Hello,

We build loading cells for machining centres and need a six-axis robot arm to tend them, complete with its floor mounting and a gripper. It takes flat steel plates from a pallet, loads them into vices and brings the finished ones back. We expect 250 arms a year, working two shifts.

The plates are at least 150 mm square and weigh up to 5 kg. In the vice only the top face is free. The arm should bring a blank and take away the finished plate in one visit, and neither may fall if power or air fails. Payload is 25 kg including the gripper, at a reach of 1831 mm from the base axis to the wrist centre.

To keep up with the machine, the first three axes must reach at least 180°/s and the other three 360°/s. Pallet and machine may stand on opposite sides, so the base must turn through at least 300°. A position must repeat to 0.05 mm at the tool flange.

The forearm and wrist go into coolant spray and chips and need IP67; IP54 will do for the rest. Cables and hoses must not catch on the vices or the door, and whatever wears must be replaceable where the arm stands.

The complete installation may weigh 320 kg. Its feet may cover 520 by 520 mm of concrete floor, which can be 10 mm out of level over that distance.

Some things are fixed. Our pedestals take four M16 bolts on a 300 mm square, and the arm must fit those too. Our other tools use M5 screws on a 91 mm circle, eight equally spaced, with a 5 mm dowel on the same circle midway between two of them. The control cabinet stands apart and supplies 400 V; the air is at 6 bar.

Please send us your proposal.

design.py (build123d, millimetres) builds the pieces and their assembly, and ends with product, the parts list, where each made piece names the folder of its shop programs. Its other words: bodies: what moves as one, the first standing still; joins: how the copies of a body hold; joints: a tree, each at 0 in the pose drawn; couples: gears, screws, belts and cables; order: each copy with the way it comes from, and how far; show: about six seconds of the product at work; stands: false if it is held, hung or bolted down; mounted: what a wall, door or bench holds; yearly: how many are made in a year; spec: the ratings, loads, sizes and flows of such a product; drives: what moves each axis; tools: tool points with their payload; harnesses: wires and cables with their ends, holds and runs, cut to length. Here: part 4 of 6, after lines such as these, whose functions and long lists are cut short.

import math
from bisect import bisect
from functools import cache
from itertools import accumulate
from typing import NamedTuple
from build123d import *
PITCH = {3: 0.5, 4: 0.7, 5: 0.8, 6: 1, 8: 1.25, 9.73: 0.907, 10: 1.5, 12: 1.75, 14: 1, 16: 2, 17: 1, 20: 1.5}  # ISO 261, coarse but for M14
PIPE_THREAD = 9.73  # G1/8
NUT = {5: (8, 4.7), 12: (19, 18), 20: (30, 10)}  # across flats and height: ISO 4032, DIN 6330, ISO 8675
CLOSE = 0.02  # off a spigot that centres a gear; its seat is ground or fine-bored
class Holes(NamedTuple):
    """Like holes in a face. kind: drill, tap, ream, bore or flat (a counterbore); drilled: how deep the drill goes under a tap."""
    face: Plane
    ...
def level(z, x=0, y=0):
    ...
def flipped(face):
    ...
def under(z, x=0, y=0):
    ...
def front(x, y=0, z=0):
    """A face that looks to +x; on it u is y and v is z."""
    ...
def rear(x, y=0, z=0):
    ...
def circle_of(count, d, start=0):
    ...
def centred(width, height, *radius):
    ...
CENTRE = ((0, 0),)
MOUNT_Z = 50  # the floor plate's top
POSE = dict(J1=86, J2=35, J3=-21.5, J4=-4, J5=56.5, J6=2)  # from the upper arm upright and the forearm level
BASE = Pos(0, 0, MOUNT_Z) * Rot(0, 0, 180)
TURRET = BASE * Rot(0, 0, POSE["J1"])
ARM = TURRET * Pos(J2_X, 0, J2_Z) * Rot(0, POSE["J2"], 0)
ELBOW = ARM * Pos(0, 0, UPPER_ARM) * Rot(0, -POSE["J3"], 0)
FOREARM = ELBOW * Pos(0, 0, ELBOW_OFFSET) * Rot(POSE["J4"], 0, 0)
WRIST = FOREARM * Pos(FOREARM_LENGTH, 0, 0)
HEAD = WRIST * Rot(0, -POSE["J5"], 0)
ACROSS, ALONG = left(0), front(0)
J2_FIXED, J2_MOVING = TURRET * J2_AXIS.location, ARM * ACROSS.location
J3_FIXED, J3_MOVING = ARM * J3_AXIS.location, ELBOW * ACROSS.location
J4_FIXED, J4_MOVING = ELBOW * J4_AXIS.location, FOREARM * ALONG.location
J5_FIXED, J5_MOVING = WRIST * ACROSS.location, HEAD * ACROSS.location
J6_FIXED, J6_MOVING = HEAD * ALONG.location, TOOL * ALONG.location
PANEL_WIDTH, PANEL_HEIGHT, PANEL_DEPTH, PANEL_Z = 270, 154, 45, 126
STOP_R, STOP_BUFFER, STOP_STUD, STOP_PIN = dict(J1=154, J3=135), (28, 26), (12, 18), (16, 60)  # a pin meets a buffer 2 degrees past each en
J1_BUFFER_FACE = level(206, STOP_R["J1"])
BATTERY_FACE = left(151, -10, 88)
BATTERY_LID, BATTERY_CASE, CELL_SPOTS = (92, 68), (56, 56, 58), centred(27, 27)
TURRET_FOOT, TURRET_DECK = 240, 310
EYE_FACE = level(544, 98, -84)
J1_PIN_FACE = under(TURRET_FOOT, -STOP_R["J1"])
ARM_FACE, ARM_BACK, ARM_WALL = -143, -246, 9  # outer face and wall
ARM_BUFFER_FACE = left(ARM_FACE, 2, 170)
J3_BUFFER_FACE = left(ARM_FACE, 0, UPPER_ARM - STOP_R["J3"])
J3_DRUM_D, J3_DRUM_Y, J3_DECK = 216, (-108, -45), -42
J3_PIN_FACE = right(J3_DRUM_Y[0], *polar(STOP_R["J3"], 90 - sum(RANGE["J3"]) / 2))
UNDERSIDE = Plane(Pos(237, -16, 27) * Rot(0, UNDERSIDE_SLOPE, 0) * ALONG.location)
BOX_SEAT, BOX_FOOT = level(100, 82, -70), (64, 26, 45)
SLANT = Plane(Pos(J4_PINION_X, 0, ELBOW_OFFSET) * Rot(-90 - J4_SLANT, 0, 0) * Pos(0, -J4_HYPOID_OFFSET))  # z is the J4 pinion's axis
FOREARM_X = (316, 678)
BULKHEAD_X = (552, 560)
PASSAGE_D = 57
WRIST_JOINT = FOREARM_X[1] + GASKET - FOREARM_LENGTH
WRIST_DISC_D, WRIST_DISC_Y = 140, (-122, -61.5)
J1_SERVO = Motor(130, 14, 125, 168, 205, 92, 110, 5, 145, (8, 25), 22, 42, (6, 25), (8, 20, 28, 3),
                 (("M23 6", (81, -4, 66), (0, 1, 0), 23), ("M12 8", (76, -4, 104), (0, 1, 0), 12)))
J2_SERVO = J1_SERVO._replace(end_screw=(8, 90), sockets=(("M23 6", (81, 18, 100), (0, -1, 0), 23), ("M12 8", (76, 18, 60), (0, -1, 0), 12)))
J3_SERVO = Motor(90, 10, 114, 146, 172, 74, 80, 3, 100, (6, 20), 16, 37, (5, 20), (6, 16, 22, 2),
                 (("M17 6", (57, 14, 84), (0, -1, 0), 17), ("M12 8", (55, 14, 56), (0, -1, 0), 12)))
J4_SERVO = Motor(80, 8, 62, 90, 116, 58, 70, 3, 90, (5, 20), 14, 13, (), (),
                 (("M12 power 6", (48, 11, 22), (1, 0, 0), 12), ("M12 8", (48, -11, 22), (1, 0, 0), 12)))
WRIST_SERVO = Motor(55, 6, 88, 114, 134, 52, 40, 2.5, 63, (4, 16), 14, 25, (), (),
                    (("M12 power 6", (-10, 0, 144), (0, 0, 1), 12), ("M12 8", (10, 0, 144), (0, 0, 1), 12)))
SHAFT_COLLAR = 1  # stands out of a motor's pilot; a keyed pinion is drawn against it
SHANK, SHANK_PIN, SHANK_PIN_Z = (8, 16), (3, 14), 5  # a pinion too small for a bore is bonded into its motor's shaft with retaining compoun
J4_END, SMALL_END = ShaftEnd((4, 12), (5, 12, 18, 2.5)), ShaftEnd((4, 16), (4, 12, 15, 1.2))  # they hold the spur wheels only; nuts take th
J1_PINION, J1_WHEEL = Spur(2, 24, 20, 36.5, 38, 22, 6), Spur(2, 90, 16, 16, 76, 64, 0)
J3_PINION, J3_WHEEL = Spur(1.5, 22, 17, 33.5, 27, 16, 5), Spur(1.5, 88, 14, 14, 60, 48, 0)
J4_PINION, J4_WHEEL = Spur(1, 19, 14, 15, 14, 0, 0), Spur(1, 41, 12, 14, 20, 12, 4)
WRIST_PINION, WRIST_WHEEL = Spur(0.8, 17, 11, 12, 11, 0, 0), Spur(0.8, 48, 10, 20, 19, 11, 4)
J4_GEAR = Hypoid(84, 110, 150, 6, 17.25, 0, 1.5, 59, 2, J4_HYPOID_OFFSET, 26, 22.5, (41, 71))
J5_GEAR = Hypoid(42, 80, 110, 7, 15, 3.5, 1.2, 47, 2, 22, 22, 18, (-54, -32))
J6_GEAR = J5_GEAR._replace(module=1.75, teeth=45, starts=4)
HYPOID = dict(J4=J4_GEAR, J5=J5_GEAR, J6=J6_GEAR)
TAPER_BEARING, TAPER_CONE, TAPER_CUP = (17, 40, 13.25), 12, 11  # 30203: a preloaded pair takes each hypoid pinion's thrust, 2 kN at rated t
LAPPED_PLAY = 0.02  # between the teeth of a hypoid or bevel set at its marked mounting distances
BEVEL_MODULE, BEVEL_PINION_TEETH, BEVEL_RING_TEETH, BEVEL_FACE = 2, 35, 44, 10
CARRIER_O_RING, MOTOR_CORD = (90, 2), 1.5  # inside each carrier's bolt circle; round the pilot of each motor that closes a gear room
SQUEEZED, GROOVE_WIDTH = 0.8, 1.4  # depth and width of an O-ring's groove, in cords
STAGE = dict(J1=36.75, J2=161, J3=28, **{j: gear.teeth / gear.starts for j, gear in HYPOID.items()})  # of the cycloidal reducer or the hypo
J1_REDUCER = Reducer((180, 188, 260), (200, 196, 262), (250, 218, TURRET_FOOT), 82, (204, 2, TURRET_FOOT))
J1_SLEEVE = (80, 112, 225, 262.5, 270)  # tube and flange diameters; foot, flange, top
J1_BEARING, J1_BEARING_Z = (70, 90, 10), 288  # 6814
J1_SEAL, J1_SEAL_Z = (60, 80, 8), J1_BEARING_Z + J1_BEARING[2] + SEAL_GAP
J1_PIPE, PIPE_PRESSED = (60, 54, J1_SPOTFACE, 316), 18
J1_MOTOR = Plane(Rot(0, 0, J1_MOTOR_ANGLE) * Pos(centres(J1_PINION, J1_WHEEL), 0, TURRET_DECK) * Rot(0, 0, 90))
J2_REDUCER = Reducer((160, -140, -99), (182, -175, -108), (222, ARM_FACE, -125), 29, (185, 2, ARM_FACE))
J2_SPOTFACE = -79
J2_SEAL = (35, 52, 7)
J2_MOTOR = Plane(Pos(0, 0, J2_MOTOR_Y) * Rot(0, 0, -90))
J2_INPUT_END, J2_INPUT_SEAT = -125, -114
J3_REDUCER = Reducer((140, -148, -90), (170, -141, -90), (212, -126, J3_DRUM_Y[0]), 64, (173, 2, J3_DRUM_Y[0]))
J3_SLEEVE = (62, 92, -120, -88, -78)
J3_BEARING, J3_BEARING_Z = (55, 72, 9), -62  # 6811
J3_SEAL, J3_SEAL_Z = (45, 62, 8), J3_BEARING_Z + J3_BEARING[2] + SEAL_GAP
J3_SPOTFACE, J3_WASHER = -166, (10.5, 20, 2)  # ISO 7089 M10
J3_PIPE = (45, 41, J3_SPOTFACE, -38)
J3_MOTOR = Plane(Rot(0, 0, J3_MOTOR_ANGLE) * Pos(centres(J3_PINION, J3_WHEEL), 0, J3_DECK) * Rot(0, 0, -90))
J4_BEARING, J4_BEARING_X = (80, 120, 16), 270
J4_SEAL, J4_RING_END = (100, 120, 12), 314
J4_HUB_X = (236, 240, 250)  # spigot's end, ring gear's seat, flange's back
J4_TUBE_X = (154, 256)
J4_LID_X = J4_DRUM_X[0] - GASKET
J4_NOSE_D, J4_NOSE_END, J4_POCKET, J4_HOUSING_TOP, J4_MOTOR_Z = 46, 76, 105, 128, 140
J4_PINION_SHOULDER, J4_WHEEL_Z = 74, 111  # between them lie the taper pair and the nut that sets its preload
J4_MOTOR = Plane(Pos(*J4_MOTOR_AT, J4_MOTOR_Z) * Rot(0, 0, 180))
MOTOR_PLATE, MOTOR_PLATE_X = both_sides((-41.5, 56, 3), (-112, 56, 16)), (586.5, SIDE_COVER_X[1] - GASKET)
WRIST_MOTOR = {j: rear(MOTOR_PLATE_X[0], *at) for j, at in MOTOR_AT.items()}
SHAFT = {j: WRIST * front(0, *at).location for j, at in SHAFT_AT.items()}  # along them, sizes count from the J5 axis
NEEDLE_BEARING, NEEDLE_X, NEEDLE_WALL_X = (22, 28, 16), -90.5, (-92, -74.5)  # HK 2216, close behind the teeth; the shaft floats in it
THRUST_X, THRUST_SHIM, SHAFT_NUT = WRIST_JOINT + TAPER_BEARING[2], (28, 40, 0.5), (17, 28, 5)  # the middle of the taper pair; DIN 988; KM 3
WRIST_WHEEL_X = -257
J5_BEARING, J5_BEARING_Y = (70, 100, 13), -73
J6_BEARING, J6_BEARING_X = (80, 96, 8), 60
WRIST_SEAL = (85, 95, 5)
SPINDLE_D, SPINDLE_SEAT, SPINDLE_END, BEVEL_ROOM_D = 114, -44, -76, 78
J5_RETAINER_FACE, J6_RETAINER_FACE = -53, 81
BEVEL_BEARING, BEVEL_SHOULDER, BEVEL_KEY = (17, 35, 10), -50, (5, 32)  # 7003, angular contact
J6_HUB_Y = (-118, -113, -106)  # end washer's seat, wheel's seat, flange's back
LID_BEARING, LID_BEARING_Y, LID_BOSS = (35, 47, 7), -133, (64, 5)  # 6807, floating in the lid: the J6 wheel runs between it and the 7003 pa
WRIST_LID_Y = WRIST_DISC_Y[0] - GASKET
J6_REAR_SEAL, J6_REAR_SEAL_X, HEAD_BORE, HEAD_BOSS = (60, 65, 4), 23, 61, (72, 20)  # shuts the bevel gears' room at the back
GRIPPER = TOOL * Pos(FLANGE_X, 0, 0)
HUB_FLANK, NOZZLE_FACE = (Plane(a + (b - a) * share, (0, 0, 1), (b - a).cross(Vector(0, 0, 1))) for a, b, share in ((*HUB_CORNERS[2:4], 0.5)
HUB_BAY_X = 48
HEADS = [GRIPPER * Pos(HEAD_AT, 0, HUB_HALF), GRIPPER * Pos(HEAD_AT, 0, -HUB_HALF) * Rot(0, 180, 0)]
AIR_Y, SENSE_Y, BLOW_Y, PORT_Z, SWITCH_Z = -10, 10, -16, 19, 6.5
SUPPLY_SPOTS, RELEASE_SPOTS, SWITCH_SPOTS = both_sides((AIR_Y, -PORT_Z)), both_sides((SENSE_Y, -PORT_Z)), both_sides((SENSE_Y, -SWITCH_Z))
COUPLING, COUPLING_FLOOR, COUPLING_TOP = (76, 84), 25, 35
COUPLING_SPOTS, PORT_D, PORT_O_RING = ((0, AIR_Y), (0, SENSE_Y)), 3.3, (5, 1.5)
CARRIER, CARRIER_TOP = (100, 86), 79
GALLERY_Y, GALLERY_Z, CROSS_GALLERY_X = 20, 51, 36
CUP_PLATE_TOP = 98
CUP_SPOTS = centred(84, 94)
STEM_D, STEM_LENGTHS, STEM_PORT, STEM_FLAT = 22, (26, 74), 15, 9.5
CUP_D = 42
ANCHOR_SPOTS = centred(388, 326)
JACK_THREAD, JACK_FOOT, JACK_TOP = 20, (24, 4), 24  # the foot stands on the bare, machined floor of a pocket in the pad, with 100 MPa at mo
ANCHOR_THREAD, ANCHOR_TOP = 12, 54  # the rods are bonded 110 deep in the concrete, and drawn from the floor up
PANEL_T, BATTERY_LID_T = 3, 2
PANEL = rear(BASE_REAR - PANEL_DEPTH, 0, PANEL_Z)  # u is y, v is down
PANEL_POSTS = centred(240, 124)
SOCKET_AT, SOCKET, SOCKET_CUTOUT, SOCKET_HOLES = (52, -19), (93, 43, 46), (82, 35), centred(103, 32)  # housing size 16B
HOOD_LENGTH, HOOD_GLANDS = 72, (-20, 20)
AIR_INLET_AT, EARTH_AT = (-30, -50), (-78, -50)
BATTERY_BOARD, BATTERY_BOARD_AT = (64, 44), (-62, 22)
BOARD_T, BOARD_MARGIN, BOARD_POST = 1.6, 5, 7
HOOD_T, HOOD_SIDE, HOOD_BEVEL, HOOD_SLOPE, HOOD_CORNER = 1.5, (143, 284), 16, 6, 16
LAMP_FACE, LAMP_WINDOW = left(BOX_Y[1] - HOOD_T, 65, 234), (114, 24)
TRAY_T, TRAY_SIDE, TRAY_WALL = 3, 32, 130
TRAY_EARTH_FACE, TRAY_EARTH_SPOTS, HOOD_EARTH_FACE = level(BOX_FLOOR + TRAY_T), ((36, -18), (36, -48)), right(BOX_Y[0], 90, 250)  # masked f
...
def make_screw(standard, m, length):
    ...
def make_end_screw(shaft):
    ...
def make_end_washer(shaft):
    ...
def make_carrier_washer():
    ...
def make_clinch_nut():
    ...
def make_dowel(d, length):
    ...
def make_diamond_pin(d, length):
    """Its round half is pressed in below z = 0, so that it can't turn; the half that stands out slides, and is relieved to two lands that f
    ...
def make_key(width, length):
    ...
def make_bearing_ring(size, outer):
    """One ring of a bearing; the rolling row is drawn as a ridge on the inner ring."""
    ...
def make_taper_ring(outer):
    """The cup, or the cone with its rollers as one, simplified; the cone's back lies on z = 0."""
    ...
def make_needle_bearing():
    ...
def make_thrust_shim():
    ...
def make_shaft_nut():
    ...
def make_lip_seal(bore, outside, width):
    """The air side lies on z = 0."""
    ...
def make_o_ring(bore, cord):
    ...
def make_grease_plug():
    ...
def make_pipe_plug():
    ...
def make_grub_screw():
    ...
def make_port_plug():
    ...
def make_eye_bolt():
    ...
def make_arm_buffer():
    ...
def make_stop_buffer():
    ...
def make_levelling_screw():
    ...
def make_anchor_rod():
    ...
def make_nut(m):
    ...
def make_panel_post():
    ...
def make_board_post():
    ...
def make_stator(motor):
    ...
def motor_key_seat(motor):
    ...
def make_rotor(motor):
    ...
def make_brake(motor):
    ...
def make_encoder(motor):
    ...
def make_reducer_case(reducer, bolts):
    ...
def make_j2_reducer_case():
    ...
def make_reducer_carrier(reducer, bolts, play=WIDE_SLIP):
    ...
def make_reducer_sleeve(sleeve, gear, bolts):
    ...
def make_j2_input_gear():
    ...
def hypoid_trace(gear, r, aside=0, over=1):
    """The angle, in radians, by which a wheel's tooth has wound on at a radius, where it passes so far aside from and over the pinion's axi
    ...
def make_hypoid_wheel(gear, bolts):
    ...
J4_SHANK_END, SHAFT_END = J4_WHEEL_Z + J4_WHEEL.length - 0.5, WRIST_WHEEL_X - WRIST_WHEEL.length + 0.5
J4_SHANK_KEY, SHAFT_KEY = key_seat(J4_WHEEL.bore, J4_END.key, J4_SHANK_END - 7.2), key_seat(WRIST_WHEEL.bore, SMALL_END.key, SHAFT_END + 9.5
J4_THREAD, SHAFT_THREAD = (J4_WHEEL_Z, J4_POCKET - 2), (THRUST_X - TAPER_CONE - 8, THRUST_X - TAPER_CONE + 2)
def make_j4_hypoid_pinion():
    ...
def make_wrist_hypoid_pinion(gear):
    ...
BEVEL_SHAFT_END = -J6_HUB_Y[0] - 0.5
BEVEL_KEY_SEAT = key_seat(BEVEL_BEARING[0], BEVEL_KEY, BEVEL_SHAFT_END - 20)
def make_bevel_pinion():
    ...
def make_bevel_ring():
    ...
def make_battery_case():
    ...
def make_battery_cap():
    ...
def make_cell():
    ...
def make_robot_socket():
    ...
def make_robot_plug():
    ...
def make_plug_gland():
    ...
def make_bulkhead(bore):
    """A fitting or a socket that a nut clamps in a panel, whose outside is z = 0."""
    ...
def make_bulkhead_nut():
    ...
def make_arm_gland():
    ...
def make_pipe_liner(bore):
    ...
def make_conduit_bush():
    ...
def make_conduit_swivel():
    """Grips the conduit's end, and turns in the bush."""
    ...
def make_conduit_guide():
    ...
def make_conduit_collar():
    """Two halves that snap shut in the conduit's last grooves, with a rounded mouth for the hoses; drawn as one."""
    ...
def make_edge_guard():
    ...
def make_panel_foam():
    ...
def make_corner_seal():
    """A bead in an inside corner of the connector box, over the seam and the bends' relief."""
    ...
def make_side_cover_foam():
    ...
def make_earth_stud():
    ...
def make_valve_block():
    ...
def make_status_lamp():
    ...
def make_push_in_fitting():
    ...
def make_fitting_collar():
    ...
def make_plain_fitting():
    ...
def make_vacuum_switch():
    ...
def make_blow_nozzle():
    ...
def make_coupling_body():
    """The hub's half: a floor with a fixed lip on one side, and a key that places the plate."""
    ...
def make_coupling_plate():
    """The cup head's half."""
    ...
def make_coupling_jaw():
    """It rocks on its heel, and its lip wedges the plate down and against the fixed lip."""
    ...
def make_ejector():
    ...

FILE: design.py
def make_cup_nipple():
    with BuildPart() as nipple:
        prism(level(0), hexagon(17), 4)
        disc(PIPE_THREAD, -6, 8)
        disc(4, -6, 5, mode=CUT)
        disc(7, 5, 7.5, mode=CUT)
        machine([Holes(level(8), CENTRE + circle_of(6, 4.4), 1.4, 1, "flat")])
    return nipple.part


def make_suction_cup():
    outside = ((25, 4), (26, 8), (22, 9), (32, 11.5), (32, 13), (25, 15), (CUP_D, 18.5), (CUP_D, 20))
    return lathe_piece(((PIPE_THREAD, 4), *outside, (CUP_D - 4, 20), (19, 15.5), (26, 12.3), (PIPE_THREAD, 8.5)))


# ---------------------------------------------------------------- places

def facing(frame, other, further=0):
    """A frame turned about its z until its x points at another."""
    seen = (frame.inverse() * other).position
    return frame * Rot(0, 0, math.degrees(math.atan2(seen.Y, seen.X)) + further)


def hypoid_phase(gear, axle, wheel):
    """The turn that brings a pinion's thread between its wheel's teeth."""
    z = sum(gear.thread) / 2
    x, y, _ = (wheel.inverse() * axle * Pos(0, 0, z)).position
    contact = (axle.inverse() * wheel * Pos(x, y)).position
    groove = z / (math.pi * gear.module) + gear.starts * math.atan2(contact.Y, contact.X) / math.tau
    tooth = gear.teeth * (math.atan2(y, x) - hypoid_trace(gear, math.hypot(x, y))) / math.tau
    return (groove + math.copysign(1, z) * tooth) % 1 * 360 / gear.starts


def second_of(frame, face, pair):
    """The place of a pair's second pin, with x along the line from the first."""
    (u0, v0), (u1, v1) = pair
    return frame * face.location * Pos(u1, v1) * Rot(0, 0, math.degrees(math.atan2(v1 - v0, u1 - u0)))


def pattern(frames, face, spots):
    return [frame * face.location * Pos(*spot[:2]) for frame in frames for spot in spots]


def at_each(places, piece):
    return [place * piece for place in places]


def screws(name, *frames):
    bolts = BOLTS[name]
    return at_each(pattern(frames, bolts.face, bolts.spots), make_screw(bolts.standard, bolts.m, bolts.length))


def o_rings(faces, bore, cord):
    """Each in its groove, under a face."""
    return [face * Pos(0, 0, -SQUEEZED * cord / 2) * make_o_ring(bore, cord) for face in faces]


OVER = Rot(180, 0, 0)
J4_DRIVE = ELBOW * SLANT.location
SERVO = dict(J1=J1_SERVO, J2=J2_SERVO, J3=J3_SERVO, J4=J4_SERVO, J5=WRIST_SERVO, J6=WRIST_SERVO)
GEARS = dict(J1=(J1_PINION, J1_WHEEL), J3=(J3_PINION, J3_WHEEL), J4=(J4_PINION, J4_WHEEL), J5=(WRIST_PINION, WRIST_WHEEL), J6=(WRIST_PINION, WRIST_WHEEL))
MOTOR = dict(J1=TURRET * J1_MOTOR.location, J2=J2_FIXED * J2_MOTOR.location, J3=J3_MOVING * J3_MOTOR.location, J4=J4_DRIVE * J4_MOTOR.location,
             **{j: FOREARM * face.location for j, face in WRIST_MOTOR.items()})
WRIST_AXES = ("J5", "J6")
BEVEL = J5_MOVING * OVER * Rot(0, 0, (180 - POSE["J6"] * BEVEL_RING_TEETH) / BEVEL_PINION_TEETH)
HYPOID_WHEEL = dict(J4=J4_MOVING * Pos(0, 0, J4_HUB_X[1]), J5=J5_MOVING * Pos(0, 0, J5_BEARING_Y), J6=BEVEL * Pos(0, 0, J6_GEAR.web - J6_HUB_Y[1]))
IN_MESH = {j: facing(frame, MOTOR[j], 180 / GEARS[j][1].teeth) for j, frame in dict(J1=TURRET, J3=J3_MOVING, J4=J4_DRIVE, **SHAFT).items()}
PHASE = dict(J1=0, J3=0, **{j: hypoid_phase(gear, IN_MESH[j], HYPOID_WHEEL[j]) for j, gear in HYPOID.items()})
AXLE = {j: frame * Rot(0, 0, PHASE[j]) for j, frame in IN_MESH.items()}
ROTOR = {j: facing(frame, AXLE[j], (1 if j in WRIST_AXES else -1) * PHASE[j] * GEARS[j][1].teeth / GEARS[j][0].teeth) if j in AXLE else frame for j, frame in MOTOR.items()}
MOTOR_KEY = {j: frame * motor_key_seat(SERVO[j]).face.location for j, frame in ROTOR.items() if SERVO[j].key}
PINION = {j: ROTOR[j] * Pos(0, 0, -SERVO[j].pilot - SHAFT_COLLAR if SERVO[j].key else -SERVO[j].shaft) for j in GEARS}
PINION_PINS = [PINION[j] * front(-SHANK_PIN[1] / 2, 0, SHANK_PIN_Z).location for j in HYPOID]
PINION_END = {j: frame * under(-GEARS[j][0].length).location for j, frame in PINION.items()}
WHEEL = dict(J4=AXLE["J4"] * under(J4_WHEEL_Z).location, **{j: AXLE[j] * Pos(0, 0, WRIST_WHEEL_X) for j in WRIST_AXES})
WHEEL_END = {j: frame * under(-GEARS[j][1].length).location for j, frame in WHEEL.items()}
WHEEL_KEY = {j: AXLE[j] * (SHAFT_KEY if j in WRIST_AXES else J4_SHANK_KEY).face.location for j in WHEEL}
SMALL_ENDS, SMALL_KEYS = ([places[j] for j in WRIST_AXES] for places in (WHEEL_END, WHEEL_KEY))
SHAFT_NUTS = [*pattern([AXLE[j] for j in WRIST_AXES], under(THRUST_X - TAPER_CONE), CENTRE), AXLE["J4"] * Pos(0, 0, J4_POCKET)]
PINNED = ((FOREARM, front(MOTOR_PLATE_X[1]), PLATE_DOWELS), (J4_DRIVE, level(J4_HOUSING_TOP), J4_DOWELS), (J5_FIXED, under(WRIST_DISC_Y[0]), tuple((u, -v) for u, v in LID_DOWELS)))
SMALL_DOWELS = [frame * face.location * Pos(*pair[0], -PLATE_DOWEL[1] / 2) for frame, face, pair in PINNED]
SMALL_DIAMOND_PINS = [second_of(*joint) for joint in PINNED]
MEDIUM_ENDS = [PINION_END["J3"], BEVEL * Pos(0, 0, -J6_HUB_Y[0])]
PINION_BEARINGS = [J4_DRIVE * Pos(0, 0, J4_PINION_SHOULDER), J4_DRIVE * under(J4_POCKET).location, *(frame * face(THRUST_X).location for frame in SHAFT.values() for face in (level, under))]
BEVEL_BEARINGS = [J5_MOVING * Pos(0, 0, y) for y in (BEVEL_SHOULDER - BEVEL_BEARING[2], SPINDLE_END)]
TIE = {place: frame * TIE_FACE[place].location for place, frame in dict(base=BASE, elbow=ELBOW, adapter=J2_FIXED, turret=TURRET, tray=ELBOW).items()}
BATTERY, OUTLETS, USER, SHELF = BASE * BATTERY_FACE.location, BASE * PANEL.location, ELBOW * UNDERSIDE.offset(USER_PANEL_DEPTH).location, ELBOW * TRAY_INSIDE.location
CONNECTOR, AIR_INLET, EARTH = (OUTLETS * Pos(*spot) for spot in (SOCKET_AT, AIR_INLET_AT, EARTH_AT))
GLANDS = [CONNECTOR * Pos(u, 0, SOCKET[2] + HOOD_LENGTH) for u in HOOD_GLANDS]
ARM_GLAND = J2_MOVING * under(ARM_COVER_TOP).location
USER_SOCKET, USER_AIR = USER * Pos(*USER_SOCKET_AT), USER * Pos(*USER_AIR_AT)
BOARD_POSTS = pattern([BASE], flipped(PANEL), BOLTS["Battery board screw"].spots) + pattern([ELBOW], TRAY_INSIDE.offset(-TRAY_T), BOLTS["Tool board screw"].spots)
STEMS = [[head * Pos(x, y, CUP_PLATE_TOP) * Rot(0, 0, 0 if x > 0 else 180) for x, y in CUP_SPOTS] for head in HEADS]
CUPS = [place * Pos(0, 0, length) for places, length in zip(STEMS, STEM_LENGTHS) for place in places]
STEM_PORTS = pattern(STEMS[0] + STEMS[1], STEM_FACES[0], CENTRE)
SPARE_PORTS = [place * face.location for place in STEMS[0] + STEMS[1] for face in STEM_FACES[1:]]
CARRIER_PORTS = [head * (front if x > 0 else rear)(math.copysign(CARRIER[0] / 2, x), math.copysign(GALLERY_Y, y), GALLERY_Z).location for head in HEADS for x, y in CUP_SPOTS]
CARRIER_SIDES = [head * side.location for head in HEADS for side in BOTH_ENDS]
HUB_PLUGS = [place for holes in HUB_SPARE_THREADS for place in pattern([GRIPPER], *holes[:2])]
HUB_SIDES = [GRIPPER * way_up.location for way_up in BOTH_WAYS_UP]
SUPPLY_PORTS, RELEASE_PORTS, SENSE_PORTS = (pattern([GRIPPER], rear(HUB_BAY_X), spots) for spots in ((*SUPPLY_SPOTS, (BLOW_Y, 0)), RELEASE_SPOTS, SWITCH_SPOTS))
CONDUIT_ENDS = [J4_MOVING * Pos(0, 0, sum(BULKHEAD_X) / 2), J6_MOVING * Pos(0, 0, CONDUIT_END), FOREARM * front(*CONDUIT_TAIL).location]
FITTINGS = STEM_PORTS + SUPPLY_PORTS
LINK = dict(base=BASE, turret=TURRET, arm=ARM, elbow=ELBOW, housing=J4_DRIVE, forearm=FOREARM, wrist=WRIST, head=HEAD)
PLUGS = [(link, LINK[link] * face.location) for link, ports in GREASE_PLUGS.items() for face, *_ in ports]
PIPE_PLUGS = [*(LINK[link] * face.location for link, (face, *_) in GREASE_WAYS.items()), *(head * face.location for head in HEADS for face in GALLERY_PLUG_FACES)]
STOP_BUFFERS = [BASE * J1_BUFFER_FACE.location, ARM * J3_BUFFER_FACE.location]
STOP_PINS = [frame * face.offset(-STOP_PIN[1] / 2).location for frame, face in ((TURRET, J1_PIN_FACE), (ELBOW, J3_PIN_FACE))]
PIPE_ENDS = {j: [frame * under(seat - 4).location, frame * Pos(0, 0, top)] for j, frame, (_, _, seat, top) in (("J1", BASE, J1_PIPE), ("J3", J3_FIXED, J3_PIPE))}
BOX_CORNERS = [OUTLETS * under(-PANEL_T).location * Pos(*corner) * Rot(0, 0, 90 * k) for k, corner in enumerate(inset(centred(PANEL_WIDTH, PANEL_HEIGHT), PANEL_T))]
CARRIER_FACES = [BASE * under(J1_REDUCER.carrier[1]).location, J2_FIXED * Pos(0, 0, J2_REDUCER.carrier[2]), J3_FIXED * under(J3_REDUCER.carrier[1]).location]
COUPLING_PORTS = [port for head in HEADS for face in (under(0), level(COUPLING_FLOOR), level(COUPLING_TOP)) for port in pattern([head], face, COUPLING_SPOTS)]
CLINCH_NUTS = [place * under(-holes.depth).location for holes, frame in zip(CLINCHED.values(), (BASE, ELBOW, ELBOW, ELBOW)) for place in pattern([frame], *holes[:2])]
HOOD_EARTH, TRAY_EARTHS = ELBOW * flipped(HOOD_EARTH_FACE).offset(HOOD_T + NUT[5][1]).location, pattern([ELBOW], TRAY_EARTH_FACE, TRAY_EARTH_SPOTS)
EARTH_NUTS = [EARTH * under(-PANEL_T - 1).location, EARTH * Pos(0, 0, 5), *(place * under(-TRAY_T).location for place in TRAY_EARTHS),
              HOOD_EARTH * Pos(0, 0, -NUT[5][1]), HOOD_EARTH * Pos(0, 0, 1)]  # one makes the hood's screw a stud; each of the others clamps a ring terminal

if __name__ == "__main__":
    assembly = Compound(children=[
        BASE * make_floor_plate(),  # Floor plate-1
        *at_each(pattern([BASE], level(-MOUNT_Z), ANCHOR_SPOTS), make_floor_pad()),  # Floor pad
        *at_each(pattern([BASE], level(0), ANCHOR_SPOTS), make_anchor_rod()),  # Anchor rod
        *at_each(pattern([BASE], level(0), ANCHOR_SPOTS), make_levelling_screw()),  # Levelling screw
        *at_each(pattern([BASE], level(0), ANCHOR_SPOTS), make_nut(JACK_THREAD)),  # Lock nut
        *at_each(pattern([BASE], level(JACK_TOP), ANCHOR_SPOTS), make_nut(ANCHOR_THREAD)),  # Anchor nut
        BASE * make_base(),  # Base-1
        *screws("Base bolt", BASE),  # Base bolt
        *screws("Base blanking screw", BASE),  # Base blanking screw
        *screws("Base earth screw", BASE),  # Base earth screw
        *at_each(STOP_BUFFERS, make_stop_buffer()),  # Stop buffer
        *at_each(STOP_PINS, make_dowel(*STOP_PIN)),  # Stop pin
        BATTERY * make_battery_case(),  # Battery case-1
        *screws("Battery case screw", BASE),  # Battery case screw
        *at_each(pattern([BATTERY], level(0), CELL_SPOTS), make_cell()),  # Cell
        BATTERY * make_battery_cap(),  # Battery cap-1
        BATTERY * Pos(0, 0, 3) * make_battery_lid(),  # Battery lid-1
        *screws("Battery lid screw", BASE),  # Battery lid screw
        BASE * make_connector_box(),  # Connector box-1
        *at_each(BOX_CORNERS, make_corner_seal()),  # Corner seal
        OUTLETS * Pos(0, 0, -PANEL_DEPTH) * make_panel_foam(),  # Panel foam-1
        *at_each(pattern([BASE], PANEL.offset(-PANEL_DEPTH), PANEL_POSTS), make_panel_post()),  # Panel post
        *screws("Panel screw", BASE),  # Panel screw
        CONNECTOR * make_robot_socket(),  # Robot socket-1
        CONNECTOR * make_robot_plug(),  # Robot plug-1
        *at_each(GLANDS, make_plug_gland()),  # Plug gland
        *screws("Socket screw", BASE),  # Socket screw
        EARTH * make_earth_stud(),  # Earth stud-1
        *at_each(EARTH_NUTS, make_nut(5)),  # Earth nut
        *at_each(CLINCH_NUTS, make_clinch_nut()),  # Clinch nut
        *at_each([AIR_INLET, USER_AIR], make_bulkhead(6)),  # Air bulkhead
        USER_SOCKET * make_bulkhead(0),  # User socket-1
        *at_each([AIR_INLET * Pos(0, 0, -PANEL_T), USER_AIR * Pos(0, 0, -COVER_WALL), USER_SOCKET * Pos(0, 0, -COVER_WALL)], make_bulkhead_nut()),  # Bulkhead nut
        *at_each(BOARD_POSTS, make_board_post()),  # Board post
        OUTLETS * Pos(*BATTERY_BOARD_AT, -PANEL_T - BOARD_POST) * OVER * make_battery_board(),  # Battery board-1
        *screws("Battery board screw", BASE),  # Battery board screw
        TIE["base"] * make_base_tie_bracket(),  # Base tie bracket-1
        TIE["tray"] * make_long_tie_bracket(),  # Long tie bracket-1
        TIE["elbow"] * make_plain_tie_bracket(),  # Plain tie bracket-1
        *at_each([TIE["adapter"], TIE["turret"]], make_short_tie_bracket()),  # Short tie bracket
        *at_each(pattern(list(TIE.values())[:-1], level(TIE_T), CENTRE), make_screw("ISO4762", 5, 10)),  # Tie bracket screw
        *screws("Tray tie screw", ELBOW),  # Tray tie screw
        TIE["tray"] * under(-TRAY_T).location * make_nut(5),  # Tie bracket nut-1

        BASE * make_j1_cable_pipe(),  # J1 cable pipe-1
        *at_each(PIPE_ENDS["J1"], make_pipe_liner(J1_PIPE[1])),  # J1 pipe liner
        BASE * make_reducer_carrier(J1_REDUCER, BOLTS["J1 carrier screw"]),  # J1 reducer carrier-1
        TURRET * make_reducer_case(J1_REDUCER, BOLTS["J1 case screw"]),  # J1 reducer case-1
        AXLE["J1"] * make_reducer_sleeve(J1_SLEEVE, J1_WHEEL, BOLTS["J1 gear screw"]),  # J1 reducer input-1
        *o_rings([TURRET * Pos(0, 0, TURRET_FOOT)], *J1_REDUCER.o_ring[:2]),  # J1 O-ring
        *o_rings(CARRIER_FACES, *CARRIER_O_RING),  # Carrier O-ring
        *screws("J1 carrier screw", BASE),  # J1 carrier screw
        *screws("J1 case screw", TURRET),  # J1 case screw
        AXLE["J1"] * make_j1_centre_gear(),  # J1 centre gear-1
        *screws("J1 gear screw", AXLE["J1"]),  # J1 gear screw
        TURRET * Pos(0, 0, J1_BEARING_Z) * make_bearing_ring(J1_BEARING, outer=True),  # J1 gear bearing-1
        TURRET * Pos(0, 0, J1_BEARING_Z) * make_bearing_ring(J1_BEARING, outer=False),  # J1 gear bearing inner ring-1

        *at_each([TURRET * under(J1_SEAL_Z + J1_SEAL[2]).location, J4_FIXED * Pos(0, 0, J4_LID_X - 9)], make_lip_seal(*J1_SEAL)),  # Pipe seal
        TURRET * make_turret(),  # Turret-1
        *screws("Turret blanking screw", TURRET),  # Turret blanking screw
        TURRET * EYE_FACE.location * Rot(0, 0, 75) * make_eye_bolt(),  # Eye bolt-1
        *at_each([place for _, place in PLUGS], make_grease_plug()),  # Screw plug
        *at_each(PIPE_PLUGS, make_pipe_plug()),  # Pipe plug
        MOTOR["J1"] * make_stator(J1_SERVO),  # J1 motor stator-1
        ROTOR["J1"] * make_rotor(J1_SERVO),  # J1 motor rotor-1
        MOTOR["J1"] * make_brake(J1_SERVO),  # J1 motor brake-1
        MOTOR["J1"] * make_encoder(J1_SERVO),  # J1 motor encoder-1
        *o_rings([MOTOR["J1"]], J1_SERVO.pilot_d, MOTOR_CORD),  # J1 motor O-ring
        *screws("J1 motor screw", TURRET),  # J1 motor screw
        *at_each([MOTOR_KEY["J1"], MOTOR_KEY["J2"]], make_key(*J1_SERVO.key)),  # Large key
        PINION["J1"] * make_j1_pinion(),  # J1 pinion-1
        PINION_END["J1"] * make_end_washer(J1_SERVO),  # Large end washer-1
        PINION_END["J1"] * Pos(0, 0, J1_SERVO.end_screw[3]) * make_end_screw(J1_SERVO),  # Large end screw-1

        J2_FIXED * make_reducer_carrier(J2_REDUCER, BOLTS["J2 carrier screw"], CLOSE),  # J2 reducer carrier-1
        J2_MOVING * make_j2_reducer_case(),  # J2 reducer case-1
        ROTOR["J2"] * make_j2_input_gear(),  # J2 reducer input-1
        ROTOR["J2"] * under(J2_INPUT_SEAT).location * make_end_screw(J2_SERVO),  # J2 input screw-1
        *o_rings([J2_MOVING * under(ARM_FACE).location], *J2_REDUCER.o_ring[:2]),  # J2 O-ring
        *screws("J2 carrier screw", J2_FIXED),  # J2 carrier screw
        *screws("J2 case screw", J2_MOVING),  # J2 case screw
        J2_FIXED * under(J2_SPOTFACE).location * make_lip_seal(*J2_SEAL),  # J2 seal-1
        J2_FIXED * make_j2_motor_adapter(),  # J2 motor adapter-1
        *screws("J2 adapter screw", J2_FIXED),  # J2 adapter screw
        MOTOR["J2"] * make_stator(J2_SERVO),  # J2 motor stator-1
        ROTOR["J2"] * make_rotor(J2_SERVO),  # J2 motor rotor-1
        MOTOR["J2"] * make_brake(J2_SERVO),  # J2 motor brake-1
        MOTOR["J2"] * make_encoder(J2_SERVO),  # J2 motor encoder-1
        *screws("J2 motor screw", J2_FIXED),  # J2 motor screw
        TURRET * make_shoulder_cover(),  # Shoulder cover-1
        *screws("Shoulder cover screw", TURRET),  # Shoulder cover screw
        *screws("Shoulder strap screw", TURRET),  # Shoulder strap screw
        ARM * make_upper_arm(),  # Upper arm-1
        ARM * ARM_BUFFER_FACE.location * make_arm_buffer(),  # Arm buffer-1
        *screws("Buffer screw", ARM),  # Buffer screw
        *screws("Arm earth screw", ARM),  # Arm earth screw
        *at_each([J2_MOVING * side.location for side in BOTH_ENDS], make_j2_cable_cover()),  # J2 cable cover
        ARM_GLAND * make_arm_gland(),  # Arm gland-1
        *screws("J2 cable cover screw", J2_MOVING),  # J2 cable cover screw
        J3_FIXED * make_j3_cable_cover(),  # J3 cable cover-1
        *screws("J3 cable cover screw", J3_FIXED),  # J3 cable cover screw

        J3_FIXED * make_j3_cable_pipe(),  # J3 cable pipe-1
        *at_each(PIPE_ENDS["J3"], make_pipe_liner(J3_PIPE[1])),  # J3 pipe liner
        J3_FIXED * make_reducer_carrier(J3_REDUCER, BOLTS["J3 carrier screw"]),  # J3 reducer carrier-1
        J3_MOVING * make_reducer_case(J3_REDUCER, BOLTS["J3 case screw"]),  # J3 reducer case-1
        AXLE["J3"] * make_reducer_sleeve(J3_SLEEVE, J3_WHEEL, BOLTS["J3 gear screw"]),  # J3 reducer input-1
        *o_rings([J3_MOVING * Pos(0, 0, J3_DRUM_Y[0])], *J3_REDUCER.o_ring[:2]),  # J3 O-ring
        *screws("J3 carrier screw", J3_FIXED),  # J3 carrier screw
        *at_each(pattern([J3_FIXED], under(J3_SPOTFACE), BOLTS["J3 carrier screw"].spots), make_carrier_washer()),  # J3 carrier washer
        *screws("J3 case screw", J3_MOVING),  # J3 case screw
        AXLE["J3"] * make_j3_centre_gear(),  # J3 centre gear-1
        *screws("J3 gear screw", AXLE["J3"]),  # J3 gear screw
        J3_MOVING * Pos(0, 0, J3_BEARING_Z) * make_bearing_ring(J3_BEARING, outer=True),  # J3 gear bearing-1
        J3_MOVING * Pos(0, 0, J3_BEARING_Z) * make_bearing_ring(J3_BEARING, outer=False),  # J3 gear bearing inner ring-1
        J3_MOVING * under(J3_SEAL_Z + J3_SEAL[2]).location * make_lip_seal(*J3_SEAL),  # J3 seal-1
        ELBOW * make_elbow(),  # Elbow-1
        MOTOR["J3"] * make_stator(J3_SERVO),  # J3 motor stator-1
        ROTOR["J3"] * make_rotor(J3_SERVO),  # J3 motor rotor-1
        MOTOR["J3"] * make_brake(J3_SERVO),  # J3 motor brake-1
        MOTOR["J3"] * make_encoder(J3_SERVO),  # J3 motor encoder-1
        *o_rings([MOTOR["J3"]], J3_SERVO.pilot_d, MOTOR_CORD),  # J3 motor O-ring
        *screws("J3 motor screw", J3_MOVING),  # J3 motor screw
        MOTOR_KEY["J3"] * make_key(*J3_SERVO.key),  # Medium key-1
        PINION["J3"] * make_j3_pinion(),  # J3 pinion-1
        *at_each(MEDIUM_ENDS, make_end_washer(J3_SERVO)),  # Medium end washer
        *at_each(pattern(MEDIUM_ENDS, level(J3_SERVO.end_screw[3]), CENTRE), make_end_screw(J3_SERVO)),  # Medium end screw
        ELBOW * make_j3_motor_cover(),  # J3 motor cover-1
        *screws("J3 cover screw", ELBOW),  # J3 cover screw
        ELBOW * UNDERSIDE.location * make_user_panel(),  # User panel-1
        *screws("User panel screw", ELBOW),  # User panel screw

        J4_FIXED * Pos(0, 0, J4_BEARING_X) * make_bearing_ring(J4_BEARING, outer=True),  # J4 bearing-1
        J4_FIXED * Pos(0, 0, J4_BEARING_X) * make_bearing_ring(J4_BEARING, outer=False),  # J4 bearing inner ring-1
        J4_FIXED * make_j4_ring(),  # J4 ring-1
        J4_FIXED * under(J4_RING_END).location * make_lip_seal(*J4_SEAL),  # J4 seal-1
        *screws("J4 ring screw", J4_FIXED),  # J4 ring screw
        J4_MOVING * make_j4_spindle(),  # J4 spindle-1
        J4_MOVING * make_j4_gear_hub(),  # J4 gear hub-1
        J4_MOVING * make_j4_guide_tube(),  # J4 guide tube-1
        J4_MOVING * under(J4_TUBE_X[0]).location * make_pipe_liner(PASSAGE_D),  # J4 pipe liner-1
        HYPOID_WHEEL["J4"] * make_hypoid_wheel(J4_GEAR, BOLTS["J4 gear screw"]),  # J4 hypoid wheel-1
        *screws("J4 gear screw", J4_MOVING),  # J4 gear screw
        *screws("J4 hub screw", J4_MOVING),  # J4 hub screw
        J4_FIXED * Pos(0, 0, J4_LID_X) * make_j4_lid_gasket(),  # J4 lid gasket-1
        J4_FIXED * make_j4_lid(),  # J4 lid-1
        *screws("J4 lid screw", J4_FIXED),  # J4 lid screw
        J4_DRIVE * make_j4_gear_housing(),  # J4 gear housing-1
        *at_each(PINION_BEARINGS, make_taper_ring(outer=True)),  # Pinion bearing
        *at_each(PINION_BEARINGS, make_taper_ring(outer=False)),  # Pinion bearing inner ring
        AXLE["J4"] * make_j4_hypoid_pinion(),  # J4 hypoid pinion-1
        WHEEL["J4"] * make_j4_spur_wheel(),  # J4 spur wheel-1
        J4_DRIVE * make_j4_motor_plate(),  # J4 motor plate-1
        *screws("J4 housing screw", J4_DRIVE),  # J4 housing screw
        MOTOR["J4"] * make_stator(J4_SERVO),  # J4 motor stator-1
        ROTOR["J4"] * make_rotor(J4_SERVO),  # J4 motor rotor-1
        MOTOR["J4"] * make_brake(J4_SERVO),  # J4 motor brake-1
        MOTOR["J4"] * make_encoder(J4_SERVO),  # J4 motor encoder-1
        *o_rings([MOTOR["J4"]], J4_SERVO.pilot_d, MOTOR_CORD),  # J4 motor O-ring
        *screws("J4 motor screw", J4_DRIVE),  # J4 motor screw
        WHEEL_KEY["J4"] * make_key(*J4_END.key),  # J4 key-1
        PINION["J4"] * make_j4_pinion(),  # J4 pinion-1
        *at_each(PINION_PINS, make_dowel(*SHANK_PIN)),  # Pinion pin
        WHEEL_END["J4"] * make_end_washer(J4_END),  # J4 end washer-1
        WHEEL_END["J4"] * Pos(0, 0, J4_END.end_screw[3]) * make_end_screw(J4_END),  # J4 end screw-1
        J4_DRIVE * make_j4_motor_cover(),  # J4 motor cover-1
        *screws("J4 cover screw", J4_DRIVE),  # J4 cover screw

        FOREARM * make_forearm(),  # Forearm-1
        FOREARM * make_forearm_cover(),  # Forearm cover-1
        FOREARM * make_side_cover_foam(),  # Side cover foam-1
        *screws("Side cover screw", FOREARM),  # Side cover screw
        *screws("Side cover front screw", FOREARM),  # Side cover front screw
        FOREARM * make_wrist_motor_plate(),  # Wrist motor plate-1
        FOREARM * front(MOTOR_PLATE_X[1]).location * make_motor_plate_gasket(),  # Motor plate gasket-1
        *at_each(SMALL_DOWELS, make_dowel(*PLATE_DOWEL)),  # Plate dowel
        *at_each(SMALL_DIAMOND_PINS, make_diamond_pin(*PLATE_DOWEL)),  # Plate diamond pin
        *screws("Motor plate screw", FOREARM),  # Motor plate screw
        *at_each([MOTOR[j] for j in WRIST_AXES], make_stator(WRIST_SERVO)),  # Wrist motor stator
        *at_each([ROTOR[j] for j in WRIST_AXES], make_rotor(WRIST_SERVO)),  # Wrist motor rotor
        *at_each([MOTOR[j] for j in WRIST_AXES], make_brake(WRIST_SERVO)),  # Wrist motor brake
        *at_each([MOTOR[j] for j in WRIST_AXES], make_encoder(WRIST_SERVO)),  # Wrist motor encoder
        *o_rings([MOTOR[j] for j in WRIST_AXES], WRIST_SERVO.pilot_d, MOTOR_CORD),  # Wrist motor O-ring
        *screws("J5 motor screw", FOREARM),  # J5 motor screw
        *screws("J6 motor screw", FOREARM),  # J6 motor screw
        *at_each([PINION[j] for j in WRIST_AXES], make_wrist_pinion()),  # Wrist pinion
        *at_each([WHEEL[j] for j in WRIST_AXES], make_wrist_spur_wheel()),  # Wrist spur wheel
        *at_each(SMALL_KEYS, make_key(*SMALL_END.key)),  # Small key
        *at_each(SMALL_ENDS, make_end_washer(SMALL_END)),  # Small end washer
        *at_each(pattern(SMALL_ENDS, level(SMALL_END.end_screw[3]), CENTRE), make_end_screw(SMALL_END)),  # Small end screw
        AXLE["J5"] * make_wrist_hypoid_pinion(J5_GEAR),  # J5 hypoid pinion-1
        AXLE["J6"] * make_wrist_hypoid_pinion(J6_GEAR),  # J6 hypoid pinion-1
        *at_each(pattern(SHAFT.values(), level(NEEDLE_X), CENTRE), make_needle_bearing()),  # Needle bearing
        *at_each(pattern(SHAFT.values(), level(THRUST_X + TAPER_BEARING[2]), CENTRE), make_thrust_shim()),  # Thrust shim
        *at_each(SHAFT_NUTS, make_shaft_nut()),  # Shaft nut

        WRIST * make_wrist_body(),  # Wrist body-1
        FOREARM * front(FOREARM_X[1]).location * make_wrist_flange_gasket(),  # Wrist flange gasket-1
        *screws("Wrist screw", WRIST),  # Wrist screw
        *at_each(pattern([WRIST], front(WRIST_JOINT - WRIST_DOWEL[1] / 2), WRIST_DOWELS[:1]), make_dowel(*WRIST_DOWEL)),  # Wrist dowel
        second_of(WRIST, front(WRIST_JOINT), WRIST_DOWELS) * OVER * make_diamond_pin(*WRIST_DOWEL),  # Wrist diamond pin-1
        WRIST * make_bearing_plate(),  # Bearing plate-1
        *screws("Bearing plate screw", WRIST),  # Bearing plate screw
        J5_FIXED * Pos(0, 0, J5_BEARING_Y) * make_bearing_ring(J5_BEARING, outer=True),  # J5 bearing-1
        J5_FIXED * Pos(0, 0, J5_BEARING_Y) * make_bearing_ring(J5_BEARING, outer=False),  # J5 bearing inner ring-1
        J5_FIXED * make_j5_retainer(),  # J5 retainer-1
        *screws("J5 retainer screw", J5_FIXED),  # J5 retainer screw
        *at_each([J5_FIXED * under(J5_RETAINER_FACE).location, J6_FIXED * under(J6_RETAINER_FACE).location], make_lip_seal(*WRIST_SEAL)),  # Wrist seal
        J5_MOVING * make_j5_spindle(),  # J5 spindle-1
        HYPOID_WHEEL["J5"] * make_hypoid_wheel(J5_GEAR, BOLTS["J5 wheel screw"]),  # J5 hypoid wheel-1
        *screws("J5 wheel screw", J5_MOVING),  # J5 wheel screw
        *at_each(BEVEL_BEARINGS, make_bearing_ring(BEVEL_BEARING, outer=True)),  # Bevel bearing
        *at_each(BEVEL_BEARINGS, make_bearing_ring(BEVEL_BEARING, outer=False)),  # Bevel bearing inner ring
        BEVEL * make_bevel_pinion(),  # Bevel pinion-1
        J5_MOVING * make_bevel_spacer(),  # Bevel spacer-1
        BEVEL * BEVEL_KEY_SEAT.face.location * make_key(*BEVEL_KEY),  # Bevel key-1
        BEVEL * OVER * make_j6_gear_hub(),  # J6 gear hub-1
        HYPOID_WHEEL["J6"] * make_hypoid_wheel(J6_GEAR, BOLTS["J6 wheel screw"]),  # J6 hypoid wheel-1
        *screws("J6 wheel screw", BEVEL * OVER),  # J6 wheel screw
        J5_FIXED * Pos(0, 0, LID_BEARING_Y) * make_bearing_ring(LID_BEARING, outer=True),  # Lid bearing-1
        J5_FIXED * Pos(0, 0, LID_BEARING_Y) * make_bearing_ring(LID_BEARING, outer=False),  # Lid bearing inner ring-1
        J5_FIXED * Pos(0, 0, WRIST_LID_Y) * make_wrist_lid_gasket(),  # Wrist lid gasket-1
        J5_FIXED * make_wrist_lid(),  # Wrist lid-1
        *screws("Wrist lid screw", J5_FIXED),  # Wrist lid screw
        HEAD * make_wrist_head(),  # Wrist head-1
        *screws("Head screw", J5_MOVING),  # Head screw
        J6_FIXED * Pos(0, 0, J6_BEARING_X) * make_bearing_ring(J6_BEARING, outer=True),  # J6 bearing-1
        J6_FIXED * Pos(0, 0, J6_BEARING_X) * make_bearing_ring(J6_BEARING, outer=False),  # J6 bearing inner ring-1
        J6_FIXED * make_j6_retainer(),  # J6 retainer-1
        *screws("J6 retainer screw", J6_FIXED),  # J6 retainer screw
        J6_MOVING * make_tool_flange(),  # Tool flange-1
        J6_FIXED * Pos(0, 0, J6_REAR_SEAL_X) * make_lip_seal(*J6_REAR_SEAL),  # J6 rear seal-1
        J6_MOVING * make_bevel_ring(),  # Bevel ring gear-1
        *screws("Bevel ring screw", J6_MOVING),  # Bevel ring screw

        ELBOW * BOX_SEAT.location * make_box_foot(),  # Box foot-1
        ELBOW * make_box_tray(),  # Box tray-1
        ELBOW * make_edge_guard(),  # Edge guard-1
        *screws("Box foot screw", ELBOW),  # Box foot screw
        SHELF * Pos(*VALVES_AT) * make_valve_block(),  # Valve block-1
        *screws("Valve screw", ELBOW),  # Valve screw
        SHELF * Pos(*TOOL_BOARD_AT, BOARD_POST) * make_tool_board(),  # Tool board-1
        *screws("Tool board screw", ELBOW),  # Tool board screw
        ELBOW * make_box_hood(),  # Box hood-1
        ELBOW * LAMP_FACE.location * make_status_lamp(),  # Status lamp-1
        *screws("Tray earth screw", ELBOW),  # Tray earth screw
        *screws("Hood earth screw", ELBOW),  # Hood earth screw
        *screws("Left hood screw", ELBOW),  # Left hood screw
        *screws("Right hood screw", ELBOW),  # Right hood screw

        GRIPPER * ALONG.location * make_tool_adapter(),  # Tool adapter-1
        *at_each(pattern([GRIPPER], front(-TOOL_DOWEL[1] / 2), TOOL_DOWELS), make_dowel(*TOOL_DOWEL)),  # Tool dowel
        *screws("Adapter screw", GRIPPER * ALONG.location),  # Adapter screw
        GRIPPER * make_gripper_hub(),  # Gripper hub-1
        *at_each(HUB_PLUGS, make_grub_screw()),  # Hub plug
        *screws("Hub screw", GRIPPER * ALONG.location),  # Hub screw
        *at_each(HUB_SIDES, make_hub_lid()),  # Hub lid
        *screws("Hub lid screw", *HUB_SIDES),  # Hub lid screw
        CONDUIT_ENDS[0] * make_conduit_guide(),  # Conduit guide-1
        CONDUIT_ENDS[2] * make_conduit_collar(),  # Conduit collar-1
        CONDUIT_ENDS[1] * make_conduit_bush(),  # Conduit bush-1
        CONDUIT_ENDS[1] * make_conduit_swivel(),  # Conduit swivel-1
        *at_each(SENSE_PORTS, make_vacuum_switch()),  # Vacuum switch
        *at_each(RELEASE_PORTS, make_plain_fitting()),  # Release valve
        GRIPPER * NOZZLE_FACE.location * make_blow_nozzle(),  # Blow nozzle-1
        *at_each(HEADS, make_coupling_body()),  # Coupling body
        *at_each(HEADS, make_coupling_plate()),  # Coupling plate
        *at_each(HEADS, make_coupling_jaw()),  # Coupling jaw
        *screws("Coupling clamp", *HEADS),  # Coupling clamp
        *o_rings(COUPLING_PORTS, *PORT_O_RING),  # Port O-ring
        *screws("Coupling screw", *HEADS),  # Coupling screw
        *at_each(HEADS, make_cup_carrier()),  # Cup carrier
        *at_each(pattern(HEADS, EJECTOR_FACE, CENTRE), make_ejector()),  # Ejector
        *screws("Carrier blanking screw", *CARRIER_SIDES),  # Carrier blanking screw
        *at_each(CARRIER_PORTS, make_plain_fitting()),  # Carrier fitting
        *at_each(HEADS, make_cup_plate()),  # Cup plate
        *screws("Carrier screw", *HEADS),  # Carrier screw
        *at_each(STEMS[0], make_short_stem()),  # Short stem
        *at_each(STEMS[1], make_long_stem()),  # Long stem
        *screws("Stem screw", *HEADS),  # Stem screw
        *at_each(SPARE_PORTS, make_port_plug()),  # Port plug
        *at_each(CUPS, make_cup_nipple()),  # Cup nipple
        *at_each(CUPS, make_suction_cup()),  # Suction cup
        *at_each(FITTINGS, make_push_in_fitting()),  # Push-in fitting
        *at_each(FITTINGS, make_fitting_collar()),  # Fitting collar
    ])

# ---------------------------------------------------------------- parts list

WHITE, BLACK, BURNISHED, ANODISED, ZINC = "#eeeeea paint", "#141416 paint", "blackened steel", "#18181b anodised", "zinc steel"
IRON, CAST_ALUMINIUM, ALUMINIUM, GEAR_STEEL, STEEL, SHEET = "ductile iron", "aluminium A356", "aluminium 6061-T6", "case-hardening steel 16MnCr5", "steel C45", "steel DC01"
PLASTIC, STRONG_SHEET = "PC-ABS", "structural steel S355"
MADE = [
    (IRON, BLACK, "Base"), (IRON, WHITE, "Turret"), (CAST_ALUMINIUM, WHITE, "Upper arm", "Elbow", "Forearm"), (CAST_ALUMINIUM, BLACK, "Wrist body", "Wrist head"),
    (PLASTIC, "#eeeeea plastic", "Shoulder cover", "J2 cable cover", "J3 cable cover", "J3 motor cover", "Forearm cover"), (PLASTIC, "#3a3b3e plastic", "J4 motor cover"), (PLASTIC, "black plastic", "User panel"),
    (GEAR_STEEL, "steel", "J1 centre gear", "J3 centre gear", "J1 pinion", "J3 pinion", "J4 pinion", "J4 spur wheel", "Wrist pinion", "Wrist spur wheel"), (STEEL, "steel", "Bevel spacer"),
    (STEEL, BURNISHED, "J1 cable pipe", "J3 cable pipe", "J4 guide tube", "J4 spindle", "Bearing plate", "J5 spindle", "J6 gear hub", "Tool flange", "J2 motor adapter"),
    (ALUMINIUM, "aluminium", "J4 gear hub", "J4 gear housing", "J4 motor plate", "Wrist motor plate"), (ALUMINIUM, WHITE, "J4 lid"), ("aluminium 5052-H32", ANODISED, "Hub lid"),
    (ALUMINIUM, ANODISED, "J4 ring", "J5 retainer", "J6 retainer", "Wrist lid", "Box foot", "Tool adapter", "Gripper hub", "Cup carrier", "Cup plate", "Short stem", "Long stem"),
    ("mild steel S235", BLACK, "Floor plate", "Floor pad"), (SHEET, BLACK, "Battery lid"), (STRONG_SHEET, BLACK, "Connector box", "Box tray"), (SHEET, "#f03c14 paint", "Box hood"),
    (STRONG_SHEET, ZINC, "Short tie bracket", "Long tie bracket", "Plain tie bracket", "Base tie bracket"), ("FR4", "green", "Battery board", "Tool board"),
    ("card", "grey card", "J4 lid gasket", "Wrist lid gasket", "Motor plate gasket", "Wrist flange gasket")]


def point(frame, x=0, y=0, z=0):
    return [round(c, 3) for c in (frame * Pos(x, y, z)).position]


def way(frame, x=0, y=0, z=1):
    return [round(c, 7) for c in ((frame * Pos(x, y, z)).position - frame.position).normalized()]


def tapped(holes):
    return [dict(male=False, d=h.d, pitch=PITCH[h.d], **{"from": point(h.face.location, *spot), "to": point(h.face.location, *spot, -h.depth)}) for h in holes for spot in h.spots]


def thread(d, z0, z1, male=True):
    return [dict(male=male, d=d, pitch=PITCH[d], **{"from": [0, 0, z0], "to": [0, 0, z1]})]


def bought(what, grams, material="steel", finish="steel", threads=()):
    return dict(bought=what, material=material, finish=finish, grams=grams, **({"threads": threads} if threads else {}))


def motor_parts(name, motor, what, grams):
    what = f"AC servo motor 400 V, {what}, 5000 rpm at most, IP67, with shaft seal, 90 V brake and absolute encoder" + ("" if motor.key else ", shaft bored for a plug-in pinion")
    threads = [size for m in motor.end_screw[:1] for size in thread(m, -motor.shaft, 3 * m - motor.shaft, False)]
    return {f"{name} motor stator": bought(what, round(0.58 * grams), finish="black paint"), f"{name} motor brake": bought(what, round(0.17 * grams), finish="black paint"),
            f"{name} motor rotor": bought(what, round(0.22 * grams), threads=threads),
            f"{name} motor encoder": bought(what, round(0.03 * grams), "PBT-GF30", "#c4161c plastic")}

def reducer_parts(j, what, case, carrier, drive):
    return {f"{j} reducer case": bought(what, case, finish=BURNISHED), f"{j} reducer carrier": bought(what, carrier, finish=BURNISHED, threads=tapped(BOLTS[j + " carrier screw"].tapped)),
            f"{j} reducer input": bought(what, drive, threads=tapped(BOLTS[j + " gear screw"].tapped) if j in GEARS else ())}


def bearing_parts(name, what, grams):
    return {name: bought(what, round(0.55 * grams)), name + " inner ring": bought(what, round(0.45 * grams))}


def lip_seal(size, grams):
    return bought("radial shaft seal DIN 3760 A {} x {} x {}".format(*size), grams, "rubber NBR", "black rubber")


def shaft_end_parts(size, shaft, key_grams, washer_grams):
    m, length, d, thickness = shaft.end_screw
    return {f"{size} key": bought(KEY.format(*shaft.key), key_grams), f"{size} end screw": {"bought": f"ISO4762 M{m}x{length}"},
            f"{size} end washer": bought(f"thick washer {m + 0.4} x {d} x {thickness}, hardened to 45 HRC", washer_grams)}


KEY = "parallel key DIN 6885 A {0} x {0} x {1}"
O_RINGS = dict(J1=J1_REDUCER.o_ring, J2=J2_REDUCER.o_ring, J3=J3_REDUCER.o_ring, Carrier=CARRIER_O_RING, Port=PORT_O_RING,
               **{name + " motor": (motor.pilot_d, MOTOR_CORD) for name, motor in dict(J1=J1_SERVO, J3=J3_SERVO, J4=J4_SERVO, Wrist=WRIST_SERVO).items()})
HYPOID_SET = {j: f"lapped hypoid reducer set {STAGE[j]:g}:1, case-hardened wheel {gear.outer} and ground pinion shaft, backlash {LAPPED_PLAY}" for j, gear in HYPOID.items()}
BEVEL_SET = f"ground and lapped bevel reducer set module {BEVEL_MODULE}, {BEVEL_PINION_TEETH} and {BEVEL_RING_TEETH} teeth, backlash {LAPPED_PLAY}"
CONNECTOR_SET, COUPLING_SET = "modular heavy-duty connector set size 16B, 90 contacts, 500 V, IP65", "quick-change dovetail tool coupling 76 x 84, with two air ways"
CUP_SET, FITTING_SET, BATTERY_SET = "bellows suction cup 42 with G1/8 nipple and filter screen", "push-in fitting M5 for 4 mm hose", "panel battery holder for 4 C cells, with cap"
SWIVEL_SET = "swivel bush for corrugated conduit 42"
BRIGHT_SCREWS = ("Base bolt", "Battery lid screw", "Battery case screw", "Turret blanking screw",
                 "Base earth screw", "Arm earth screw", "Tray earth screw", "Hood earth screw", "Left hood screw", "Right hood screw", "Coupling clamp", "Carrier blanking screw", "Stem screw")
PIECES = {
    **{name: dict(folder=name.lower().replace(" ", "_"), material=material, finish=finish) for material, finish, *names in MADE for name in names},
    **{name: dict(bought=f"{bolts.standard} M{bolts.m}x{bolts.length}", finish=ZINC if name in BRIGHT_SCREWS else BURNISHED) for name, bolts in BOLTS.items()},
    **motor_parts("J1", J1_SERVO, "130 frame 2.5 kW 12 N m 12 A, plugs to the left", 9500), **motor_parts("J2", J2_SERVO, "130 frame 2.5 kW 12 N m 12 A, plugs to the right", 9500),
    **motor_parts("J3", J3_SERVO, "90 frame 1.5 kW 6 N m 7 A", 5200), **motor_parts("J4", J4_SERVO, "80 frame 0.6 kW 2 N m 2 A", 2500),
    **motor_parts("Wrist", WRIST_SERVO, "55 frame 0.4 kW 1.3 N m 1.4 A", 1600),
    **reducer_parts("J1", "hollow cycloidal reducer 36.75:1, 980 N m at 15 rpm and 1100 at 10, with main bearings and seal", 5900, 12400, 1200),
    **reducer_parts("J2", "cycloidal reducer 161:1, 1225 N m at 15 rpm and 1700 at 5, with main bearings and seal", 8300, 5200, 400),
    **reducer_parts("J3", "hollow cycloidal reducer 28:1, 490 N m at 15 rpm and 550 at 10, with main bearings and seal", 4600, 7700, 700),
    "J4 hypoid wheel": bought(HYPOID_SET["J4"], 1200), "J4 hypoid pinion": bought(HYPOID_SET["J4"], 160, threads=thread(5, J4_SHANK_END, J4_SHANK_END - 12, False) + thread(SHAFT_NUT[0], *J4_THREAD)),
    **{j + " hypoid wheel": bought(HYPOID_SET[j], 555) for j in WRIST_AXES},
    **{j + " hypoid pinion": bought(HYPOID_SET[j], 525, threads=thread(4, SHAFT_END, SHAFT_END + 12, False) + thread(SHAFT_NUT[0], *SHAFT_THREAD)) for j in WRIST_AXES},
    "Bevel pinion": bought(BEVEL_SET, 425, threads=thread(6, BEVEL_SHAFT_END, BEVEL_SHAFT_END - 18, False)),
    "Bevel ring gear": bought(BEVEL_SET, 580, threads=tapped(BOLTS["Bevel ring screw"].tapped)),
    **bearing_parts("J1 gear bearing", "ball bearing 6814, 70 x 90 x 10", 135), **bearing_parts("J3 gear bearing", "ball bearing 6811, 55 x 72 x 9", 83),
    **bearing_parts("J4 bearing", "crossed roller bearing 80 x 120 x 16", 700), **bearing_parts("J5 bearing", "crossed roller bearing 70 x 100 x 13", 350),
    **bearing_parts("J6 bearing", "crossed roller bearing 80 x 96 x 8", 110), **bearing_parts("Pinion bearing", "tapered roller bearing 30203, 17 x 40 x 13.25", 75),
    "Needle bearing": bought("drawn cup needle bearing HK 2216, 22 x 28 x 16", 21), "Thrust shim": bought("shim ring DIN 988 {} x {} x {}".format(*THRUST_SHIM), 2.5),
    "Shaft nut": bought("self-locking slotted nut KM 3, M17 x 1", 13, threads=thread(SHAFT_NUT[0], 0, SHAFT_NUT[2], False)),
    **bearing_parts("Bevel bearing", "angular contact ball bearing 7003, 17 x 35 x 10", 39), **bearing_parts("Lid bearing", "ball bearing 6807, 35 x 47 x 7", 28),
    "Pipe seal": lip_seal(J1_SEAL, 26), "J2 seal": lip_seal(J2_SEAL, 12), "J3 seal": lip_seal(J3_SEAL, 18), "J4 seal": lip_seal(J4_SEAL, 60),
    **{name: bought("thin radial shaft seal {} x {} x {}".format(*size), grams, "rubber NBR", "black rubber") for name, size, grams in (("Wrist seal", WRIST_SEAL, 12), ("J6 rear seal", J6_REAR_SEAL, 4))},
    **{f"{name} O-ring": dict(bought="ORING {}x{}".format(*size)) for name, size in O_RINGS.items()}, "Bevel key": bought(KEY.format(*BEVEL_KEY), 6),
    **shaft_end_parts("Large", J1_SERVO, 9, 9), **shaft_end_parts("Medium", J3_SERVO, 4, 4), **shaft_end_parts("J4", J4_END, 1.4, 4.5), **shaft_end_parts("Small", SMALL_END, 2, 1.5),
    "Pinion pin": bought("coiled spring pin ISO 8750 {} x {}".format(*SHANK_PIN), 0.6),
    "J2 input screw": dict(bought="ISO4762 M{}x{}".format(*J2_SERVO.end_screw)), "Tie bracket screw": dict(bought="ISO4762 M5x10"),
